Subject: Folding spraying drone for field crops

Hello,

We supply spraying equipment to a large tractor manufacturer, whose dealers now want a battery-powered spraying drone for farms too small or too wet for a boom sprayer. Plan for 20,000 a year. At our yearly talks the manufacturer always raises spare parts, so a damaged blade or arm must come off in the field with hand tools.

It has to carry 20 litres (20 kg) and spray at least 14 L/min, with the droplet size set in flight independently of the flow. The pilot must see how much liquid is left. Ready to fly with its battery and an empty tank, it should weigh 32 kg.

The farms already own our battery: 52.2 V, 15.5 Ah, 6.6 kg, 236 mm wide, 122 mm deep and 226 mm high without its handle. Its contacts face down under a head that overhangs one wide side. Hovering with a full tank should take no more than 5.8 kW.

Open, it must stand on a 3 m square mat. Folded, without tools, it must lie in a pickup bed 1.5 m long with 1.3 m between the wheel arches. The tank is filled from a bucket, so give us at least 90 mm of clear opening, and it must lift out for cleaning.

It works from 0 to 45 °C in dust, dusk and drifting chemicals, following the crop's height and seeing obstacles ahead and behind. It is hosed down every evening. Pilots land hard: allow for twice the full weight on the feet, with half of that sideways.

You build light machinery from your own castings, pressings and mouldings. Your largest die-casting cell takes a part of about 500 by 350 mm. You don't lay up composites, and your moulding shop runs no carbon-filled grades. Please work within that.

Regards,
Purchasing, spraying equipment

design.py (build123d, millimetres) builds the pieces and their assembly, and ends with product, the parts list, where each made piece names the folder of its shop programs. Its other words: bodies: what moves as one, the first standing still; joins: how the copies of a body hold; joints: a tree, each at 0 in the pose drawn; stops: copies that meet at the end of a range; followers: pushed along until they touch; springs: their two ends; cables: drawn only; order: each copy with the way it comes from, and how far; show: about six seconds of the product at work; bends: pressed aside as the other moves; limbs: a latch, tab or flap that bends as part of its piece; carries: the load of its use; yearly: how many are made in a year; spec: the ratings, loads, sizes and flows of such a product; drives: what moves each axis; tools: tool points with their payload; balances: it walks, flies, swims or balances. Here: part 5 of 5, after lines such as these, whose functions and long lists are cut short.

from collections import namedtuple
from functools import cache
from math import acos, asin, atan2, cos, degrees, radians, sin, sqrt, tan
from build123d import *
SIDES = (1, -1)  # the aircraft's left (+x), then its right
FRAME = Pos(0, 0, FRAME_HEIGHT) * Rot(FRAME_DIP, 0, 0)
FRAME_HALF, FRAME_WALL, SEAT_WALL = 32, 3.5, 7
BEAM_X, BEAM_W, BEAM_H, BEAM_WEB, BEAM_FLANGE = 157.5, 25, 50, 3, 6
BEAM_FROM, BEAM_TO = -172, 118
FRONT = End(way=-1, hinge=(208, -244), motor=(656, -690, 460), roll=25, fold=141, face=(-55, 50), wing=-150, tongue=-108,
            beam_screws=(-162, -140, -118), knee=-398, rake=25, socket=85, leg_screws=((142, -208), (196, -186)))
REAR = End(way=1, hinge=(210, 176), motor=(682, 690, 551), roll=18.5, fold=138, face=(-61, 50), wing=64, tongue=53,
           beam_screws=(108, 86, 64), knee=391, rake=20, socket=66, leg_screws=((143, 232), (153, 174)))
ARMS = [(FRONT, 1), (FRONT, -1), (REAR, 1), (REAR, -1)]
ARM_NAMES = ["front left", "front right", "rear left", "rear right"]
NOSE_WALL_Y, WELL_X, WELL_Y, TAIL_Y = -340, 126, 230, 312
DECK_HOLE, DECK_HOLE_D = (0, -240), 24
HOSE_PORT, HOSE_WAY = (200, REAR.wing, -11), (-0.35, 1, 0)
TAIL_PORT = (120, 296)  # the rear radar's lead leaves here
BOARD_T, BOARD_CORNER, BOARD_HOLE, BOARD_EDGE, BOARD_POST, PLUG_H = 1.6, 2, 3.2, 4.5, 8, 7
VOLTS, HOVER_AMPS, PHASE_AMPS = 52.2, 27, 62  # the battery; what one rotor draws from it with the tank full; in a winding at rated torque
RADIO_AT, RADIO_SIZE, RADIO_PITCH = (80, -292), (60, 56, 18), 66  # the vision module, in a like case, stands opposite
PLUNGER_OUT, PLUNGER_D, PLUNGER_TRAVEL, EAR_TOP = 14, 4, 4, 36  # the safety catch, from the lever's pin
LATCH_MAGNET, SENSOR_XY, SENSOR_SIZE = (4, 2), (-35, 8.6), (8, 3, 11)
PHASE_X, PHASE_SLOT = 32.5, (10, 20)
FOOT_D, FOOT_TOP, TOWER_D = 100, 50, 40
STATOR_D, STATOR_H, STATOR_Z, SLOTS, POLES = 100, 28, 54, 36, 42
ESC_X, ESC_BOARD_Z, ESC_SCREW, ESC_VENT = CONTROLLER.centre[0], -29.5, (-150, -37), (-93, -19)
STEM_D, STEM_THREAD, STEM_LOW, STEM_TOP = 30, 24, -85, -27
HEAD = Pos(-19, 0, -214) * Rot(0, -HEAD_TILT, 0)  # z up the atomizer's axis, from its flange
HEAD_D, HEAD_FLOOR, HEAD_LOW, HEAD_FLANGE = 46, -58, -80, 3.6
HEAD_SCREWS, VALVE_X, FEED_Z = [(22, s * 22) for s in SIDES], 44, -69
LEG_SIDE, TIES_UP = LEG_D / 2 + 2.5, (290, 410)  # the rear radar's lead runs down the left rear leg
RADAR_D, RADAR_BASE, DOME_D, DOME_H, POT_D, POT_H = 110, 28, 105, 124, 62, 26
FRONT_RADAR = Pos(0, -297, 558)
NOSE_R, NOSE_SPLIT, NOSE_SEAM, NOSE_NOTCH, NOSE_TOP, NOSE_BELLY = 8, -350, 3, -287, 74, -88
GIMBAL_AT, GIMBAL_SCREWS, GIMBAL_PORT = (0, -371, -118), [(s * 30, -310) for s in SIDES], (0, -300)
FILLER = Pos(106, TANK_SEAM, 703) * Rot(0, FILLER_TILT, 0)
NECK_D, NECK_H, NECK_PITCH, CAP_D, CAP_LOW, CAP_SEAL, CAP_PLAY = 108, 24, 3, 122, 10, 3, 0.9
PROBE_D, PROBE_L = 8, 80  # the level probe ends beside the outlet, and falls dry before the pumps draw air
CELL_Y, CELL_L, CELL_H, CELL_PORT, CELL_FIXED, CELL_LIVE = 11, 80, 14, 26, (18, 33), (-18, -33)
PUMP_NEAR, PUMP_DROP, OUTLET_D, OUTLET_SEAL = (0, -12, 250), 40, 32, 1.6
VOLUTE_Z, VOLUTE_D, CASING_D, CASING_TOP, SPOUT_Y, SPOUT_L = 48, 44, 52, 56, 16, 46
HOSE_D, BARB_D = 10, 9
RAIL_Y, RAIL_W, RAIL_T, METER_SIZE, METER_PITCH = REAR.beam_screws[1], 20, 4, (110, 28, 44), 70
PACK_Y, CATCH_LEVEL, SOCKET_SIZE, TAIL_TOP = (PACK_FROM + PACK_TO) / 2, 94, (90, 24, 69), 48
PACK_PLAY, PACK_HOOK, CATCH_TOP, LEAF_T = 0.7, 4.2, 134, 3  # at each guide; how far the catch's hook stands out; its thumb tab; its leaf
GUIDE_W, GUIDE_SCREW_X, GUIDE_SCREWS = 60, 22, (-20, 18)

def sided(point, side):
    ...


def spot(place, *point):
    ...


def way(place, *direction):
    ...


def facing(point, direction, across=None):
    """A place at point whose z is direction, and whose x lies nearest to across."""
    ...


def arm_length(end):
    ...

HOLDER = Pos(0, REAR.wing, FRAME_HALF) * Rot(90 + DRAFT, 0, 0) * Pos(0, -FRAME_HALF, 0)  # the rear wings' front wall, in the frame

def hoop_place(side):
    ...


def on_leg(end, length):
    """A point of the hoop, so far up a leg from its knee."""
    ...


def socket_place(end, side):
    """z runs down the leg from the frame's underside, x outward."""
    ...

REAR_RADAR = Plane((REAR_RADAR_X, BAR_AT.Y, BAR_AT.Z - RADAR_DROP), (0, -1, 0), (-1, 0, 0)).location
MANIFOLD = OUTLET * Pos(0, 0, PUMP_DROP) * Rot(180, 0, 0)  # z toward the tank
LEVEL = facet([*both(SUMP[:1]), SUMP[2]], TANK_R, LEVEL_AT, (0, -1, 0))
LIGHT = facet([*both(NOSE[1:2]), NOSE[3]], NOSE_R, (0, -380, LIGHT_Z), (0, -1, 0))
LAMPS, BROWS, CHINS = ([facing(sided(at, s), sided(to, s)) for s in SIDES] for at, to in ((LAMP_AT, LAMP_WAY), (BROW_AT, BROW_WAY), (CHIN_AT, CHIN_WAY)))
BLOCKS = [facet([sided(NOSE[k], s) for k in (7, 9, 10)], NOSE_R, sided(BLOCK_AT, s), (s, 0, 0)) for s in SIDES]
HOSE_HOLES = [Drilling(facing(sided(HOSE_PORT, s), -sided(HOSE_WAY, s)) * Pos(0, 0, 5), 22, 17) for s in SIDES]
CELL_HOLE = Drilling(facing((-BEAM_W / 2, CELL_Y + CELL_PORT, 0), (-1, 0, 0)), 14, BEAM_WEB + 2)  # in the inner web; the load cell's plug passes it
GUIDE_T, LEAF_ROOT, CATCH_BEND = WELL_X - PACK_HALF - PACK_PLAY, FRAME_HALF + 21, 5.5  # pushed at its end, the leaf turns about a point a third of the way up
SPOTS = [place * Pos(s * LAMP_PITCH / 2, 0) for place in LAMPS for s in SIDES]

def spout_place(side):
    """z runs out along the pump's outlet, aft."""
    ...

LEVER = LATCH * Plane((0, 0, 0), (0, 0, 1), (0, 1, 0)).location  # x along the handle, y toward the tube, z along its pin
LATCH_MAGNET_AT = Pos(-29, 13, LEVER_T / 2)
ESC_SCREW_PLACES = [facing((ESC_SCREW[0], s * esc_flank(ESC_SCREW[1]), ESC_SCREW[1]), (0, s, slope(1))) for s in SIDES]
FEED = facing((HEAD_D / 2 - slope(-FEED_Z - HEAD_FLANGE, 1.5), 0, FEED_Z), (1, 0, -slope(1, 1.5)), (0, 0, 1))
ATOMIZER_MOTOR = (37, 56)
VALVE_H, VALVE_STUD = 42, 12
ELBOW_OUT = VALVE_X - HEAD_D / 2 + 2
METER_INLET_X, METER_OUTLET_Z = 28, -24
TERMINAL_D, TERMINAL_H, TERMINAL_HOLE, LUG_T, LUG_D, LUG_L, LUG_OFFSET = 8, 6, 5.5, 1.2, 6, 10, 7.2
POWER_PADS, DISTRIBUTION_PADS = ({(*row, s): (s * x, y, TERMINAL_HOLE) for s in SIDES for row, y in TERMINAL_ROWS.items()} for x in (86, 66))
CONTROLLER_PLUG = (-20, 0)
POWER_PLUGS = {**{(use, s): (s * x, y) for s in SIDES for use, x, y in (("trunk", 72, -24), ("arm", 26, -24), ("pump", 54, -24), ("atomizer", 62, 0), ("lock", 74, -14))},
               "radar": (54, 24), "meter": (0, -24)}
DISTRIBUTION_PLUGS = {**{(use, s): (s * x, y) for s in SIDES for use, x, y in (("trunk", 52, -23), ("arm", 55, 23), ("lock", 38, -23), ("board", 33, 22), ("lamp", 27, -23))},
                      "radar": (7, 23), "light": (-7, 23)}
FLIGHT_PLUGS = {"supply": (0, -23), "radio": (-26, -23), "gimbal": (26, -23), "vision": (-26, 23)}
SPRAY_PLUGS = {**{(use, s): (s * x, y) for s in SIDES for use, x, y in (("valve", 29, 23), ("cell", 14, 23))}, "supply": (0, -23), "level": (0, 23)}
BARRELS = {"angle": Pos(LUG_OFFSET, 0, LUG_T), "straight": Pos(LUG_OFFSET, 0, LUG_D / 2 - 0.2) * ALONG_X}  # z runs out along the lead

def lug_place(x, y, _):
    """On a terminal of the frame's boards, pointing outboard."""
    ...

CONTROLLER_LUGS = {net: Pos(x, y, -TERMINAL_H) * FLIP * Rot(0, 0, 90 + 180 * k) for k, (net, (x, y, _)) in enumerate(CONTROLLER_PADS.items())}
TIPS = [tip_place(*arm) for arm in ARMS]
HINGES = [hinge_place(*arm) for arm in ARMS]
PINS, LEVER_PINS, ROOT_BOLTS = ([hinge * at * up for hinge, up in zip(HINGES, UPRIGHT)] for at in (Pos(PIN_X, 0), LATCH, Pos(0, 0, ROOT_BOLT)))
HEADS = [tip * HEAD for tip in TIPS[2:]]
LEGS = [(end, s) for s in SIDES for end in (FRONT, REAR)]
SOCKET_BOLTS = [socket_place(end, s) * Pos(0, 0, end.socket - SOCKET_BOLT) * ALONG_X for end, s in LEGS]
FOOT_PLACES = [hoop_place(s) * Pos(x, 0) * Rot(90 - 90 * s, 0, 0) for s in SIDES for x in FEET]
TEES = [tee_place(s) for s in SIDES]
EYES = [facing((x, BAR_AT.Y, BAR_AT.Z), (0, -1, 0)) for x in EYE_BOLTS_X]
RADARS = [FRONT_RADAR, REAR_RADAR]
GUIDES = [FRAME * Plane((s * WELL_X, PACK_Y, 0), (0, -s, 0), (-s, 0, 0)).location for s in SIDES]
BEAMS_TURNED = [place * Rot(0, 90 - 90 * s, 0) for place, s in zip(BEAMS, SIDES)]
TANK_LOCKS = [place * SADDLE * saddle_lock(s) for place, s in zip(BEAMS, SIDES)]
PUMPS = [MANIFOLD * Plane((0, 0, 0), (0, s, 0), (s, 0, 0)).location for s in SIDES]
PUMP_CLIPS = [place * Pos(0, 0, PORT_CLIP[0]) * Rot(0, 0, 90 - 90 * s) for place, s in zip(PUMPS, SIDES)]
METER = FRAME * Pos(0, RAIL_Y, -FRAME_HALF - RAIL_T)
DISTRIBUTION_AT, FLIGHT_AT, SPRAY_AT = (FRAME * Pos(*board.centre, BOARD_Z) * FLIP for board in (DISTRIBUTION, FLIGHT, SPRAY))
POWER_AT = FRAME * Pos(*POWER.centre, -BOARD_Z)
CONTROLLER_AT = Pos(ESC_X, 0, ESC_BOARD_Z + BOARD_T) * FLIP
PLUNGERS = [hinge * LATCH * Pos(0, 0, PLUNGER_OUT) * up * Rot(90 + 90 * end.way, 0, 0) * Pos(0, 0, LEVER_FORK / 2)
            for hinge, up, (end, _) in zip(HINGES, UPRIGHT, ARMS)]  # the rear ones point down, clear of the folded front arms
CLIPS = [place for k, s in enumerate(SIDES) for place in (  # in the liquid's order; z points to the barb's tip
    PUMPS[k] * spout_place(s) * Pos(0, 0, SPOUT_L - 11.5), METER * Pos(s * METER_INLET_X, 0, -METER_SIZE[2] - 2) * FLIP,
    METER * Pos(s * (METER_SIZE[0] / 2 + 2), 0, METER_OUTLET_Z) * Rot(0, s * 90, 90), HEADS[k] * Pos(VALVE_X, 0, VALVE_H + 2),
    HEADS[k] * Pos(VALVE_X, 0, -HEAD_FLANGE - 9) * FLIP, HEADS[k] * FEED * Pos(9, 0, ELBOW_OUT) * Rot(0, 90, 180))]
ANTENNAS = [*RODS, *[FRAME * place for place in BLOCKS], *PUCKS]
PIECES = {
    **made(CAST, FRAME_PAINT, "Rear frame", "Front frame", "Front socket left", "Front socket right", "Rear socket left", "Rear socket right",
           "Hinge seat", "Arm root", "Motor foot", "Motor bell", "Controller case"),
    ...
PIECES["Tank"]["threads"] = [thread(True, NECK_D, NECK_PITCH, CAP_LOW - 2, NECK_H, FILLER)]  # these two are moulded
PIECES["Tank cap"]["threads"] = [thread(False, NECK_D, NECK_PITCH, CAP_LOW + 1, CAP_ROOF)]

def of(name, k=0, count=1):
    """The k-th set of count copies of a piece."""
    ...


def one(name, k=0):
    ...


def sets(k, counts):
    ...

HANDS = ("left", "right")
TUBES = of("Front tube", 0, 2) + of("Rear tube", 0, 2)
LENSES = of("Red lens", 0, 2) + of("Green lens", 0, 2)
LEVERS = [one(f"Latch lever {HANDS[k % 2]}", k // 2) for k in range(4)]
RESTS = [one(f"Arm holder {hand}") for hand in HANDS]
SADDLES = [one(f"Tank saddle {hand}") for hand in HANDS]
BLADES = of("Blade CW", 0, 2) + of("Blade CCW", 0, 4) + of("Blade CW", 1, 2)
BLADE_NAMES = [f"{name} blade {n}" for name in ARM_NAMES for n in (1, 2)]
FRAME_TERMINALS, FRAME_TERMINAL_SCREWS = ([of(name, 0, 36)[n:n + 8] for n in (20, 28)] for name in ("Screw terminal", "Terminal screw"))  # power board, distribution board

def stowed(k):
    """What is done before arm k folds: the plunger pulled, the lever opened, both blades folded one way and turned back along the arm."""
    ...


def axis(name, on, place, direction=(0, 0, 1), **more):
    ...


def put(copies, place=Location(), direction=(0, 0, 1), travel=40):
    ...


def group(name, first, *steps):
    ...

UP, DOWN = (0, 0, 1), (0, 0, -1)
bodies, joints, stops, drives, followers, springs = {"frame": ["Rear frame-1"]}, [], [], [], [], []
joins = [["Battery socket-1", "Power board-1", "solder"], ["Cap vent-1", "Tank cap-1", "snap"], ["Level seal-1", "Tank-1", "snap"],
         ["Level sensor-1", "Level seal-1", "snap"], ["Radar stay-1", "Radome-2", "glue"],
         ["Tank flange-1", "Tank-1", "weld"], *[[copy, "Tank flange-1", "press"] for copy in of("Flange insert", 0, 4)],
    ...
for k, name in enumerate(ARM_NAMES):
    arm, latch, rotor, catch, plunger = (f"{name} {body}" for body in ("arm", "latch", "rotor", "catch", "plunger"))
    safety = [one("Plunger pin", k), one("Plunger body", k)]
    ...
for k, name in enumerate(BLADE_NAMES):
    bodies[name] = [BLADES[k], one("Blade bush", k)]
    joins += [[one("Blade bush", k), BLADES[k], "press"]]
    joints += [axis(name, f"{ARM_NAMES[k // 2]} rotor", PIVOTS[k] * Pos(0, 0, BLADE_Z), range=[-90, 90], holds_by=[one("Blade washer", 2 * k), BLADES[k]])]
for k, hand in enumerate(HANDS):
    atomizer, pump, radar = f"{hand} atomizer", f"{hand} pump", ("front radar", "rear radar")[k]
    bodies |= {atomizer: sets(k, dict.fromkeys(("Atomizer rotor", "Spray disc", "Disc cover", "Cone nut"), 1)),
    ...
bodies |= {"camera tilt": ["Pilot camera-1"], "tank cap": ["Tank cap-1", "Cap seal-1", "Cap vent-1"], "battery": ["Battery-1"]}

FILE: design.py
joints += [axis("camera tilt", "frame", FRAME * Pos(*GIMBAL_AT), (1, 0, 0), range=[-15, 90]),
           axis("tank cap", "frame", FILLER * Pos(0, 0, NECK_H), range=[0, 1700], comes_out=True) | {"type": "screw", "pitch": NECK_PITCH},
           axis("battery", "frame", FRAME * Pos(0, PACK_Y), type="slide", range=[0, 250], comes_out=True, after={"battery catch": CATCH_BEND}, holds_by="hand")]
stops += [{"joint": "battery", "at": 0, "between": ["Battery-1", "Wing lid-1"]}]
limbs = [{"name": "battery catch", "of": "Battery catch-1", "box": [[-GUIDE_W, LEAF_ROOT, -1], [GUIDE_W, CATCH_TOP + 1, GUIDE_T + PACK_HOOK + 1]],
          "at": spot(GUIDES[0], 0, LEAF_ROOT, GUIDE_T - LEAF_T / 2), "axis": way(GUIDES[0], -1, 0, 0), "range": [0, CATCH_BEND]}]
drives += [{"joint": "camera tilt", "by": ["Gimbal fork-1", "Pilot camera-1"], "rated": 0.03, "peak": 0.06, "speed": 90}]


def clip_step(side, n):
    """Slides the n-th clip along a side's hose on to its barb."""
    return put(one("Hose clip", 6 * side + n), CLIPS[6 * side + n], UP, 16)


def arm_steps(k):
    """Builds a motor, a controller, a lance and then their arm, and pins it to the frame."""
    tip, hinge, name = TIPS[k], HINGES[k], ARM_NAMES[k]
    (upper_seat, lower_seat), atomizer = of("Motor seat", k, 2), []
    lower_bearing, upper_bearing = ([one(f"Bearing {ring} ring", 2 * k + n) for ring in ("outer", "inner")] for n in range(2))
    covers = [put(copy, tip, (0, s, 0), 70) for n, s in enumerate(SIDES) for copy in (one(f"Motor cover {HANDS[n]}", k), one("Cover screw", 2 * k + n))]
    steps = [
        group(f"{name} lever", LEVERS[k], put(one("Latch magnet", k), hinge * LEVER * LATCH_MAGNET_AT)),
        group(f"{name} bell", one("Motor bell", k), put(one("Motor shaft", k), tip, UP, 60)),  # with its magnet ring, it is balanced to G6.3 by putty
        group(f"{name} motor", one("Motor foot", k), put(one("Phase grommet", k), tip, UP, 60),
              put(lower_bearing, tip, DOWN), put([one("Bearing spacer", k), one("Wave spring", k)], tip), put(upper_bearing, tip),
              put([one("Stator", k), one("Magnet ring", k)], tip), put(f"@{name} bell", tip, UP, 50), put(one("Shaft washer", k), tip, DOWN), put(one("Shaft screw", k), tip, DOWN)),
        group(f"{name} board", one("Controller board", k), put(of("Screw terminal", k, 5), tip)),
        group(f"{name} controller", one("Controller case", k), put(LENSES[k], tip, DOWN), put(of("Gap pad", k, 2), tip),
              put(f"@{name} board", tip), put(of("Controller screw", k, 4), tip), put(one("Controller gasket", k), tip),
              put(one("Controller shroud", k), tip), *[put(copy, tip * place) for copy, place in zip(of("Case screw", k, 2), ESC_SCREW_PLACES)],
              put(one("Controller boot", k), tip), put(of("Angle lug", k, 5), tip), put(of("Terminal screw", k, 5), tip))]  # the leads hang out of the tube's slot for this
    if k > 1:
        n, head = k - 2, HEADS[k - 2]
        steps += [
            group(f"{name} disc", one("Spray disc", n), put(one("Disc cover", n), head)),
            group(f"{name} elbow", one("Feed elbow", n), clip_step(n, 5)),
            group(f"{name} head", one("Atomizer housing", n), put([one("Atomizer motor", n), one("Atomizer rotor", n)], head, UP, 100),
                  put(of("Atomizer screw", n, 2), head, DOWN), put(one("Valve", n), head), put(one("Valve nut", n), head, DOWN, 80),
                  clip_step(n, 3), clip_step(n, 4), put(f"@{name} elbow", head * FEED)),
            group(f"{name} lance", one("Lance", n), put(lower_seat, tip), put(one("Lance nut", n), tip))]
        atomizer = [put(f"@{name} head", tip, DOWN, 70), put(of("Housing screw", n, 2), head, DOWN, 110), put(f"@{name} disc", head, DOWN), put(one("Cone nut", n), head, DOWN)]
        lower_seat = f"@{name} lance"
    else:
        covers.insert(2, put(one("Blanking plug", k), tip, (0, -1, 0), 70))
    return steps + [
        group(name, one("Arm root", k), *[put(copy, PINS[k], to) for copy, to in zip(of("Hinge bush", k, 2), (UP, DOWN))],
              put(TUBES[k], hinge, UP, 70), put(one("Root bolt", k), ROOT_BOLTS[k], UP, 70), put(one("Root nut", k), ROOT_BOLTS[k], DOWN),
              put(upper_seat, tip), put(lower_seat, tip, DOWN), put(of("Bolt sleeve", k, 4), tip, UP, 80), put(f"@{name} motor", tip),
              *[{"put": of("Motor washer", k, 4)[n::2], "path": [way(tip, 0, 0, -10), way(tip, 0, s * 70, 0)]} for n, s in enumerate(SIDES)],
              put(of("Motor bolt", k, 4), tip, DOWN, 280), *atomizer,
              put(f"@{name} controller", tip, DOWN), put(one("Controller band", k), tip), put(of("Band screw", k, 4), tip), *covers),
        put(one("Catch pin", k), hinge), put(of("Catch spring", k, 2), hinge), put(of("Catch screw", k, 2), hinge),
        {"put": [f"@{name} lever"], "path": [way(hinge, 18, 0, 0), way(hinge, 0, 0, 80)]}, {"put": [f"@{name}"], "path": [way(hinge, 0, 0, 32), way(hinge, 40, 0, 10), way(hinge, 0, 0, 150)]},
        put(one("Hinge pin", k), PINS[k], UP, 80), put(one("Hinge nut", k), PINS[k], DOWN, 20),
        put(of("Disc spring", k, 2), hinge, (-1, 0, 1)), put(one("Lever pin", k), LEVER_PINS[k], UP, 60), put(one("Lever nut", k), LEVER_PINS[k], DOWN, 14),
        put([one("Plunger body", k), one("Plunger pin", k)], PLUNGERS[k], UP, 16)]


def rotor_steps(k):
    tip, washers, pair = TIPS[k], of("Blade washer", k, 4), (2 * k, 2 * k + 1)
    lower, upper = of("Clamp plate", k, 2)
    return [put(one("Motor fan", k), tip),
            *[group(BLADE_NAMES[n], BLADES[n], put(one("Blade bush", n), tip)) for n in pair],
            group(f"{ARM_NAMES[k]} propeller", lower, put(washers[::2], tip), put(of("Hub spacer", k, 4), tip), *[put(f"@{BLADE_NAMES[n]}", tip) for n in pair],
                  put(washers[1::2], tip), put(of("Blade spring", k, 2), tip), put(upper, tip), put(of("Blade bolt", k, 2), tip), put(of("Blade nut", k, 2), tip, DOWN)),
            put(f"@{ARM_NAMES[k]} propeller", tip), put(of("Hub screw", k, 4), tip)]


def gear_steps(k):
    """Fits a hoop with its sockets and feet, and screws it under the frame."""
    steps = []
    for n, level in enumerate(("Front", "Rear"), 2 * k):
        steps += [put(one(f"{level} socket {HANDS[k]}"), socket_place(*LEGS[n]), DOWN, 60), put(one("Leg bolt", n), SOCKET_BOLTS[n], UP, 50),
                  put(one("Leg nut", n), SOCKET_BOLTS[n], DOWN), put(one("Foot", n), hoop_place(SIDES[k]), (0, -1, 0)),
                  put(one("Foot bolt", n), FOOT_PLACES[n]), put(one("Foot nut", n), FOOT_PLACES[n], DOWN)]
    inner, outer, *rear = of("Socket screw", k, 4)
    return [group(f"{HANDS[k]} gear", one("Landing hoop", k), *steps), put(f"@{HANDS[k]} gear", FRAME, DOWN), put([inner, *rear], FRAME, DOWN, 540),
            {"put": [outer], "path": [way(FRAME, 0, 0, -30), way(FRAME, SIDES[k] * 200, 0, 0)]}]


def radar_group(k):
    return group(f"radar {k + 1}", one("Radar base", k), put([one("Radar drive", k), one("Radar antenna", k)], RADARS[k], UP, 70),
                 put(of("Radar drive screw", k, 2), RADARS[k], DOWN), put(one("Radome", k), RADARS[k], UP, 130))


def pump_steps(k):
    place, hand = PUMPS[k], HANDS[k]
    return [group(f"{hand} wheel", one("Impeller", k), put(one("Impeller magnet", k), place)),
            group(f"{hand} can", one("Pump can", k), put(one("Pump O-ring", k), place, DOWN)),
            group(f"{hand} pump", one(f"Pump casing {hand}"), put(one("Pump spindle", k), place), put(f"@{hand} wheel", place, UP, 50),
                  put(f"@{hand} can", place), clip_step(k, 0), put([one("Pump motor", k), one("Pump rotor", k)], place),
                  put(of("Pump screw", k, 4), place, DOWN), put(one("Port seal", k), place, DOWN)),
            put(f"@{hand} pump", place, UP, 100), put(one("Pump clip", k), PUMP_CLIPS[k], (1, 0, 0))]


order = [
    {"put": ["Rear frame-1"]}, put(of("Side beam", 0, 2), FRAME, UP, 70), put(of("Beam screw", 0, 10)[6:], FRAME, DOWN),
    group("meter", "Meter rail-1", put("Flow meter-1", FRAME, DOWN), put(of("Meter screw", 0, 2), FRAME), *[clip_step(k, n) for k in range(2) for n in (1, 2)]),
    put("@meter", FRAME, DOWN), put(of("Rail screw", 0, 2), FRAME, DOWN),
    put("Front frame-1", FRAME, UP, 70), put(of("Beam screw", 0, 6), FRAME),
    *[step for k in range(4) for step in (put(one("Hinge seat", k), HINGES[k]), put(of("Seat screw", k, 4), HINGES[k]), put(one("Lock sensor", k), HINGES[k]))],
    *[put(one("Fold cable sleeve", k), HINGES[k]) for k in range(4)], *[put(one("Hose grommet", k), FRAME * hole.place) for k, hole in enumerate(HOSE_HOLES)],
    put("Deck grommet-1", FRAME), *[put(one("Beam grommet", k), place * CELL_HOLE.place) for k, place in enumerate(BEAMS_TURNED)], put("Tail grommet-1", FRAME, DOWN),
    put(of("Beam packer", 0, 2), FRAME, DOWN), put("Belly plate-1", FRAME, DOWN), put(of("Plate screw", 0, 8) + of("Packer screw", 0, 6), FRAME, DOWN),
    *gear_steps(0), *gear_steps(1), radar_group(1),
    group("radar bar", "Radar bracket-1", put("@radar 2", REAR_RADAR, UP, 50), put(of("Radar screw", 1, 3), REAR_RADAR, DOWN),
          put("Crossbar-1", REAR_RADAR, UP, 110), put("Radar stay-1", REAR_RADAR, UP, 130), put(of("Hanger bolt", 0, 2), EYES[0]), put(of("Hanger nut", 0, 2), EYES[0], DOWN)),
    put("Tee half A-1", TEES[0]), put("Tee half B-2", TEES[1], DOWN), put("@radar bar", TEES[1], UP, 60), put("Tee half B-1", TEES[0], DOWN), put("Tee half A-2", TEES[1]),
    *[step for k in range(2) for step in (put(sets(k, {"Tee leg bolt": 1, "Tee bar bolt": 1, "Tee web bolt": 2}), TEES[k]), put(of("Tee nut", k, 4), TEES[k], DOWN))],
    put(RESTS, FRAME * HOLDER), put(of("Holder screw", 0, 4), FRAME * HOLDER), put(of("Holder pad", 0, 8), FRAME * HOLDER),
    group("power", "Power board-1", put(["Battery socket-1", *FRAME_TERMINALS[0]], FRAME)),
    put("@power", FRAME, UP, 70), put(of("Board screw", 0, 4) + of("Connector screw", 0, 4), FRAME, UP, 70),
    *[put(copies, GUIDES[k]) for k, guide in enumerate(("Battery catch-1", "Battery guide-1")) for copies in (guide, of("Guide screw", k, 2))],
    put(of("Load cell", 0, 2), FRAME), put(of("Load cell screw", 0, 4), FRAME),
    *[step for k in range(2) for step in (put(SADDLES[k], FRAME), put(one("Saddle insert", k), TANK_LOCKS[k]))], put(of("Saddle screw", 0, 4), FRAME),
    *[step for k in range(4) for step in arm_steps(k)],
    group("face", "Front cover-1", *[put(one("Lamp bezel", k), FRAME * place) for k, place in enumerate(LAMPS)],
          *[put(one("Spot lamp", k), FRAME * place) for k, place in enumerate(SPOTS)],
          *[put(one("Stereo camera", k), FRAME * place) for k, place in enumerate(BROWS + CHINS)],
          put("Bottom light-1", FRAME * LIGHT), put(of("Light screw", 0, 2), FRAME * LIGHT), put(of("Light nut", 0, 2), FRAME * LIGHT, DOWN)),
    put("@face", FRAME, (0, -1, 0), 60), put(of("Front cover screw", 0, 2), FRAME, (0, 1, 0), 20),
    group("distribution", "Distribution board-1", put(FRAME_TERMINALS[1], FRAME, DOWN)), put("@distribution", FRAME, DOWN, 70),
    put(["Flight board-1", "Spray board-1"], FRAME, DOWN, 70), put(of("Board screw", 0, 16)[4:], FRAME, DOWN, 70),
    *[put(copies, FRAME, to, 60) for k, to in enumerate((UP, DOWN)) for copies in (of("Straight lug", k, 8), FRAME_TERMINAL_SCREWS[k])],
    put(["Radio module-1", "Vision module-1"], FRAME), put(of("Radio screw", 0, 2) + of("Vision screw", 0, 2), FRAME),
    group("belly", "Lower shell-1", put(["Gimbal fork-1", "Pilot camera-1"], FRAME, DOWN), put(of("Gimbal screw", 0, 2), FRAME), put(of("Rod antenna", 0, 2), FRAME, DOWN),
          *[put(one("Side antenna", k), FRAME * place) for k, place in enumerate(BLOCKS)], *[put(one("Antenna nut", k), ANTENNAS[k], DOWN, 15) for k in range(4)]),
    put("@belly", FRAME, DOWN, 100), put(of("Belly screw", 0, 4), FRAME, DOWN, 70), radar_group(0),
    group("roof", "Upper shell-1", put("@radar 1", FRONT_RADAR, UP, 50), put(of("Radar screw", 0, 3), FRONT_RADAR, DOWN),
          put(of("Satellite antenna", 0, 2), FRAME), put(of("Antenna nut", 2, 2), FRAME, DOWN)),
    put("@roof", FRAME, UP, 100), put("Socket gasket-1", FRAME), put("Rear cover-1", FRAME), put(of("Top screw", 0, 6) + of("Hood screw", 0, 2), FRAME, UP, 60),
    put(of("Beam packer", 1, 2), FRAME), put(of("Wing lid", 0, 2), FRAME, UP, 60), put(of("Lid screw", 0, 10) + of("Packer screw", 1, 6), FRAME),

    group("tank", "Tank-1", *[put(copies, MANIFOLD, DOWN, 70) for copies in (
        "Tank flange-1", of("Flange insert", 0, 4), "Outlet seal-1", "Manifold-1", of("Flange screw", 0, 4), "Strainer-1", "Drain seal-1", "Drain cap-1")]),
    put("@tank", travel=450), *[put(one("Tank lock screw", k), place) for k, place in enumerate(TANK_LOCKS)],
    put("Level seal-1", LEVEL), put("Level sensor-1", LEVEL, UP, PROBE_L + 20), *pump_steps(0), *pump_steps(1),
    group("cap", "Tank cap-1", put("Cap vent-1", FILLER), put("Cap seal-1", FILLER, DOWN)), put("@cap", FILLER),
    *[step for k in range(4) for step in rotor_steps(k)],
    {"put": of("Cable tie", 0, 2), "in_place": "tied"}, put("Battery-1", FRAME, UP, 240),
]


def lead(d, finish, *legs):
    """A cable or hose along straight runs, each leg (body, place, corners), with the corners rounded."""
    corners = [(body, spot(place, *p)) for body, place, points in legs for p in points]
    runs = [b - a for (_, a), (_, b) in zip(corners, corners[1:])]
    wanted = [0, *[3.6 * d * tan(radians(a.get_angle(b)) / 2) for a, b in zip(runs, runs[1:])], 0]
    room = [min(1, (run.length - 0.5) / max(wanted[k] + wanted[k + 1], 0.01)) for k, run in enumerate(runs)]
    cuts = [0, *[wanted[k] * min(room[k - 1], room[k]) for k in range(1, len(runs))], 0]
    through = []
    for k, run in enumerate(runs):
        ends = [(corners[k][0], corners[k][1] + run.normalized() * cuts[k]), (corners[k + 1][0], corners[k + 1][1] - run.normalized() * cuts[k + 1])]
        if (ends[1][1] - ends[0][1]).length < 2:
            ends = ends[1:] if k else ends[:1]
        through += [[body, point, run.normalized()] for body, point in ends]
    return {"d": d, "finish": finish, "through": through}


def in_frame(*points):
    return "frame", FRAME, points


def from_board(place, point, rise, start=PLUG_H):
    return "frame", place, [(*point[:2], BOARD_T + start), (*point[:2], BOARD_T + rise)]


def from_lug(board, hole, reach):
    return "frame", board * lug_place(*hole) * BARRELS["straight"], [(0, 0, LUG_L), (0, 0, LUG_L + reach)]


def from_controller(k, net, rise):
    return on_arm(k, (0, 0, LUG_L), (0, 0, LUG_L + rise), place=CONTROLLER_AT * CONTROLLER_LUGS[net] * BARRELS["angle"])


def back(leg):
    return *leg[:2], leg[2][::-1]


def along_beam(side, x, z):
    """From the front frame's bay through a side beam."""
    return in_frame((side * (BEAM_X + x), -187, z), (side * (BEAM_X + x), BEAM_TO + 6, z))


def past_well(side, x, z):
    """From the power board's bay forward beside the battery."""
    return in_frame((side * x, 256, z), (side * x, 160, z))


def through_fold(k, bore, lane, start=-62, radius=15):
    """Through a fold's bore, past the root's bolt, and on along the tube in a loose coil, which gives the 105 mm that folding draws out."""
    first, last = 112, arm_length(ARMS[k][0]) + ESC_X - 100
    steps, angle = 8 * round((last - first) / 98), atan2(lane[1], lane[0])
    coil = [(radius * cos(angle + radians(45 * n)), radius * sin(angle + radians(45 * n)), first + (last - first) * n / steps) for n in range(1, steps)]
    return ("frame", HINGES[k], [(*bore, start), (*bore, -14)]), (f"{ARM_NAMES[k]} arm", HINGES[k], [(*lane, 36), (*lane, first - 14), *coil, (*lane, last + 14)])


def on_arm(k, *points, place=Location()):
    return f"{ARM_NAMES[k]} arm", TIPS[k] * place, points


# Rails and what hangs on them
#   VBAT 52.2 V, 115 A in hover, 350 A for seconds: battery (switch, fuse, protection) > socket > power board > two pairs of 10 mm2 leads in the beams > distribution board
#     Every heavy lead ends in a crimped lug, screwed to an M4 terminal on its board
#   12 V 1 A converters, rated 100 V: six on the distribution board (flight board and radio, a main and a standby; vision module, cameras and gimbal;
#     front radar; left lamps; right lamps and light), two on the power board (rear radar; flow meter), one on the spray board (valves), one on each controller board
#   3.3 V 0.1 A: a regulator on each of the flight, spray and controller boards; load cells, level and lock sensors
#   The rotors have a CAN bus to themselves, in the right trunk cable; the left one carries that of radars and sprayer. Each camera has a coaxial lead to the vision module
#   Rotor motors, 46 A a phase in hover, 62 A rated, 99 A peak, tripped at 120 A by three shunts: a controller board under each arm, fed by an 8 mm2 pair and a CAN lead; no encoder or brake
#   Pumps 2.5 A and atomizers 5.4 A, from the power board: drivers in the motors, each fed fused VBAT and its command
#   Valves 0.35 A: low-side switches on the spray board
#   There is no stop button: the battery's switch cuts all rails, the controllers stop when commands cease, and the valves shut without power.
# The runs of HOSE_D are no cables but the spray hoses, 7 mm in the bore
RED, JACKET, TURQUOISE = "#b0231c plastic", "black rubber", "#19b5c8 plastic"
POLES_OF = (("VBAT", RED, 1), ("GND", JACKET, -1))
cables = []
for k, (end, side) in enumerate(ARMS):
    board, pads, plugs = (POWER_AT, POWER_PADS, POWER_PLUGS) if end is REAR else (DISTRIBUTION_AT, DISTRIBUTION_PADS, DISTRIBUTION_PLUGS)
    for net, finish, n in POLES_OF:
        way_there = in_frame((side * 138.5, 226, 6 + 3 * n), (side * 138.5, 160, 6 + 3 * n)) if end is REAR else in_frame((side * 128, -187, 3 * n))
        cables += [lead(5, finish, from_lug(board, pads[net, "arm", side], 26 if end is REAR else 14), way_there,
                        *through_fold(k, (-7, 3 * n), (-10, 3 * n), -66), back(from_controller(k, net, 19)))]
    way_there = past_well(side, 139.5, -3) if end is REAR else in_frame((side * 128, -187, -9))
    cables += [lead(3, JACKET, from_board(board, plugs["arm", side], 24), way_there, *through_fold(k, (-3, -9), (-7, -10), -66),
                    on_arm(k, *[(*CONTROLLER_PLUG, -z) for z in (24, PLUG_H)], place=CONTROLLER_AT))]
    cables += [lead(2, JACKET, from_board(board, plugs["lock", side], 22), way_there,
                    ("frame", HINGES[k], [(1, 10, -58), (1, 10, -13), (SENSOR_XY[0] + SENSOR_SIZE[0] / 2, SENSOR_XY[1], -13)]))]
    for phase, y, rise in zip("UVW", (5.6, -5.6, 0), (21, 18, 16)):
        cables += [lead(4, JACKET, from_controller(k, phase, rise), on_arm(k, (PHASE_X + 2, y, 11), (PHASE_X + 2, y, STATOR_Z)))]
for k, side in enumerate(SIDES):
    rear, spout = k + 2, PUMPS[k] * spout_place(side)
    port = FRAME * facing(sided(HOSE_PORT, side), sided(HOSE_WAY, side), (0, 0, 1))
    for net, finish, n in POLES_OF:
        cables += [lead(6, finish, from_lug(POWER_AT, POWER_PADS[net, "main", side], 29), in_frame((side * 134, 226, 4 * n - 8), (side * 134, 160, 4 * n)),
                        back(along_beam(side, -4, 4 * n)), back(from_lug(DISTRIBUTION_AT, DISTRIBUTION_PADS[net, "main", side], 16)))]
    down_lance = [(-120, 0, 10), (0, 0, 10), (0, 0, STEM_LOW)]
    cables += [
        lead(4, JACKET, from_board(POWER_AT, POWER_PLUGS["trunk", side], 28), past_well(side, 134, 12), back(along_beam(side, -4, 12)),
             back(from_board(DISTRIBUTION_AT, DISTRIBUTION_PLUGS["trunk", side], 24))),
        lead(4, JACKET, from_board(POWER_AT, POWER_PLUGS["atomizer", side], 34, 11), past_well(side, 139, 15), *through_fold(rear, (-3, 8.5), (-7, 10), -66),
             on_arm(rear, *[(x - 5, 5, z - 8) for x, _, z in down_lance]), on_arm(rear, (0, 5, 30), (0, 5, HEAD_FLOOR + ATOMIZER_MOTOR[1]), place=HEAD)),
        lead(2.5, JACKET, from_board(SPRAY_AT, SPRAY_PLUGS["valve", side], 40), in_frame((side * 90, -187, -20)), along_beam(side, 5, -9), *through_fold(rear, (2, -10), (6, -13), -52),
             on_arm(rear, *[(x - 5, -5, z - 8) for x, _, z in down_lance]), on_arm(rear, (VALVE_X - 22, -3, 30), (VALVE_X - 9, 0, 30), place=HEAD)),
        lead(2, JACKET, from_board(SPRAY_AT, SPRAY_PLUGS["cell", side], 32), in_frame((side * 90, -187, -12), (side * BEAM_X, -187, 14)),
             in_frame(*[(side * (BEAM_X - x), CELL_Y + CELL_PORT - y, z) for x, y, z in ((0, 40, 14), (-3, 0, 0), (24, 0, 0), (24, 0, 30), (7, 0, 30))])),
        lead(3.5, JACKET, from_board(POWER_AT, POWER_PLUGS["pump", side], 36), past_well(side, 134, 18), in_frame((side * 160, 134, 16), (side * 182, 130, 8)),
             ("frame", port, [(7, 0, 20), (7, 0, -30)]), in_frame((side * 205, 20, -44), (side * 134, 16, -50)),
             ("frame", Location(), [(side * 112, 60, 420), (side * 98, 58, 340)]), ("frame", PUMPS[k], [(side * 48, 4, 119), (side * 26, 4, 119)])),
        lead(HOSE_D, TURQUOISE, ("frame", spout, [(0, 0, SPOUT_L - 2), (0, 0, SPOUT_L + 62)]), ("frame", METER, [(side * METER_INLET_X, 0, -105), (side * METER_INLET_X, 0, -56)])),
        lead(HOSE_D, TURQUOISE, ("frame", METER, [(side * 67, 0, METER_OUTLET_Z), (side * 130, 0, METER_OUTLET_Z)]), in_frame((side * 175, -25, -56)),
             ("frame", port, [(-2, 0, -78), (-2, 0, 76)]), *through_fold(rear, (5.5, 0), (10, 0), -34, 11),
             on_arm(rear, *[(x + 2, y, z) for x, y, z in down_lance]), on_arm(rear, (VALVE_X, 0, VALVE_H + 40), (VALVE_X, 0, VALVE_H + 12), place=HEAD)),
        lead(HOSE_D, JACKET, on_arm(rear, (VALVE_X, 0, -HEAD_FLANGE - 16), place=HEAD), on_arm(rear, (16, 0, ELBOW_OUT), place=HEAD * FEED))]

UNDER_WALL = (NOSE_WALL_Y - 12, -FRAME_HALF - 12)  # the leads from the front cover pass under the frame's front wall
RADIO_PLUG = (RADIO_AT[0] - RADIO_SIZE[0] / 2, RADIO_AT[1], FRAME_HALF + 8)
TO_VISION = [in_frame((-6, DECK_HOLE[1] + 5 - 2 * k, -12), (-6, DECK_HOLE[1] + 5 - 2 * k, 42),
                      *[(x - RADIO_PLUG[0], RADIO_PLUG[1] + 20 - 7 * k, RADIO_PLUG[2]) for x in (18, 0)]) for k in range(6)]  # up through the deck to its six sockets
for place, depth, x, onward in [
        *[(place, 10.5, x, back(from_board(DISTRIBUTION_AT, DISTRIBUTION_PLUGS["lamp", SIDES[k // 2]], 30))) for k, (place, x) in enumerate(zip(SPOTS, (58, 62, -62, -58)))],
        *[(place, 12, x, onward) for place, x, onward in zip(BROWS + CHINS, (50, -50, 54, -54), TO_VISION)],
        (LIGHT, 0, 0, back(from_board(DISTRIBUTION_AT, DISTRIBUTION_PLUGS["light"], 34)))]:
    drop = [(x, UNDER_WALL[0], 40)] if place.position.Z > FRAME_HALF else []
    cables += [lead(3 if place is LIGHT else 2, JACKET, ("frame", FRAME * place, [(0, 0, -depth), (0, 0, -depth - 11)]), in_frame(*drop, (x, *UNDER_WALL), (x, NOSE_WALL_Y + 14, UNDER_WALL[1])), onward)]
for k, place in enumerate(ANTENNAS):
    x, y, z = RADIO_PLUG[0], RADIO_PLUG[1] + 20 - 7 * k, RADIO_PLUG[2]
    side, hole = SIDES[k % 2], (DECK_HOLE[0] + 6 - 4 * k, DECK_HOLE[1] + 4)
    way_there = [(side * 96, -300, -44), (*hole, -24), (*hole, z)] if k < 4 else [(side * 62, -250, 55), (side * 20, -250, 48)]
    stub = [(0, 0, -8), (0, 0, -14.5)] if k in (2, 3) else [(0, 0, -9), (0, 0, -18)]
    below = [(side * 133, -316, -44)] if k in (2, 3) else []
    cables += [lead(1.5, JACKET, ("frame", place, stub), in_frame(*below, *way_there, (x - 16, y, z), (x, y, z)))]
cables += [
    lead(3, JACKET, from_board(DISTRIBUTION_AT, DISTRIBUTION_PLUGS["board", 1], 22), back(from_board(FLIGHT_AT, FLIGHT_PLUGS["supply"], 22))),
    lead(3, JACKET, from_board(DISTRIBUTION_AT, DISTRIBUTION_PLUGS["board", -1], 22), back(from_board(SPRAY_AT, SPRAY_PLUGS["supply"], 22))),
    lead(2.5, JACKET, from_board(FLIGHT_AT, FLIGHT_PLUGS["radio"], 22), in_frame((6, -245, -3), (6, -245, 42), (26, -315, 40), (RADIO_PLUG[0], -315, 40))),
    lead(2.5, JACKET, from_board(FLIGHT_AT, FLIGHT_PLUGS["gimbal"], 40), in_frame((*GIMBAL_PORT, -56), (*GIMBAL_PORT, NOSE_BELLY))),
    lead(2, JACKET, in_frame(*[(-3, GIMBAL_PORT[1], z) for z in (NOSE_BELLY, -30)]), TO_VISION[4]),
    lead(2.5, JACKET, from_board(FLIGHT_AT, FLIGHT_PLUGS["vision"], 28), TO_VISION[5]),
    lead(3, JACKET, in_frame(*[(s * RADIO_PLUG[0], RADIO_PLUG[1] - 21, RADIO_PLUG[2] + 3) for s in SIDES])),
    lead(2.5, JACKET, from_board(DISTRIBUTION_AT, DISTRIBUTION_PLUGS["radar"], 22), in_frame((-3, -245, -3), (-3, -245, 42)), ("frame", FRONT_RADAR, [(0, 0, -POT_H - 23), (0, 0, -POT_H - 10)])),
    lead(2, JACKET, from_board(SPRAY_AT, SPRAY_PLUGS["level"], 44), in_frame((90, -187, -16)), along_beam(1, 5, -4), in_frame((182, 130, 2)),
         ("frame", FRAME * facing(HOSE_PORT, HOSE_WAY, (0, 0, 1)), [(5, -5, 20), (5, -5, -30)]), in_frame((201, 20, -44), (134, 12, -48)),
         ("frame", Location(), [(107, 64, 420)]), ("frame", MANIFOLD, [(x, y, PUMP_DROP - 5.5) for x, y in ((88, 112), (88, -40), (70, -88))]),
         ("frame", LEVEL, [(22, 0, 12), (8, 0, 12)])),
    lead(2.5, JACKET, from_board(POWER_AT, POWER_PLUGS["meter"], 40), past_well(1, 134, 23), in_frame((160, 134, 21), (184, 130, 13)),
         ("frame", FRAME * facing(HOSE_PORT, HOSE_WAY, (0, 0, 1)), [(5, 5, 20), (5, 5, -24)]), in_frame((196, 36, -40), (140, 62, -44)), ("frame", METER, [(90, 0, -9), (METER_SIZE[0] / 2, 0, -9)])),
    lead(3.5, JACKET, from_board(POWER_AT, POWER_PLUGS["radar"], 24), in_frame((*TAIL_PORT, 5), (*TAIL_PORT, -58)),
         ("frame", hoop_place(1), [(*tuple(on_leg(REAR, up))[:2], -LEG_SIDE) for up in (440, 275)]), ("frame", TEES[0], [(20, 30, 15), (20, -30, 15)]),
         ("frame", REAR_RADAR, [(0, 0, -POT_H - 52), (0, 0, -POT_H - 10)]))]

# Ratings
#   Flight: 54 kg hover at 1630 rpm and 7.4 N m a rotor; at its 16 N m a rotor turns at 2400 rpm and lifts 286 N, and each blade pulls with 3.7 kN
#   Folds: full thrust bends an arm with 160 to 180 N m and pulls a front hook with 2.1 kN, where its springs hold 3.4 kN; a folded rear arm hangs in its jaw with 48 N
#   Spray: the tank holds 20 L, and 21 L to the filler's lip; at 9000 rpm each pump drives about 8 L/min through meter, hose and valve, against 1.4 bar;
#   the wet parts from the tank's outlet on are rated for that pressure, and the tank itself is vented
SPINNING = {**{f"{name} rotor": 1 for name in ARM_NAMES}, "front radar": 0.5, "rear radar": 0.5}
SPRAYING = {f"{hand} {name}": 2 for hand in HANDS for name in ("pump", "atomizer")}
FLIGHT_TURN = 6 * 360
PACKED = {joint: angle + FLIGHT_TURN * (joint in SPINNING) for k in range(4) for joint, angle in stowed(k).items()}
product = {
    "name": "Folding 20 litre spraying quadcopter",
    "yearly": 20000,
    "pieces": PIECES,
    "bodies": bodies,
    "joins": joins,
    "joints": joints,
    "stops": stops,
    "followers": followers,
    "springs": springs,
    "limbs": limbs,
    "bends": [[copy, TUBES[k]] for k in range(4) for copy in of("Holder pad", k, 2)],  # the jaw's lips give half of that way
    "drives": drives,
    "tools": [{"on": "Tank-1", "at": [0, -25, 500], "payload_kg": 20}],
    "balances": True,
    "cables": cables,
    "order": order,
    "carries": [{"on": SADDLES, "newtons": 200}],
    "spec": {"grams": 32000, "size": [None, 2675, None], "volts": VOLTS, "watts": 5800,
             "loads": [{"on": "Motor foot-1", "newtons": 286, "way": way(TIPS[0], *UP), "at": spot(TIPS[0], 0, 0, FOOT_TOP)}],
             "flows": [{"of": "water", "bar": 1.4, "in": spot(MANIFOLD, 0, 0, PUMP_DROP), "out": spot(PUMPS[k] * spout_place(s), 0, 0, SPOUT_L - 2), "bore": 5} for k, s in enumerate(SIDES)]},
    "show": [{"light": True, "seconds": 0.3},
             {"move": {"camera tilt": 80, **{name: 360 * ratio for name, ratio in SPINNING.items()}}, "seconds": 1},
             {"move": {"camera tilt": 0, **{name: FLIGHT_TURN * ratio for name, ratio in (SPINNING | SPRAYING).items()}}, "seconds": 3, "steady": True},
             {"move": {f"{name} plunger": PLUNGER_TRAVEL for name in ARM_NAMES}, "seconds": 0.2},
             {"move": PACKED, "seconds": 0.8},
             {"move": {f"{name} arm": FRONT.fold for name in ARM_NAMES[:2]}, "seconds": 1},
             {"move": {f"{name} arm": REAR.fold for name in ARM_NAMES[2:]} | {f"{name} rotor": PACKED[f"{name} rotor"] + 40 for name in ARM_NAMES[2:]}, "seconds": 1}],
}
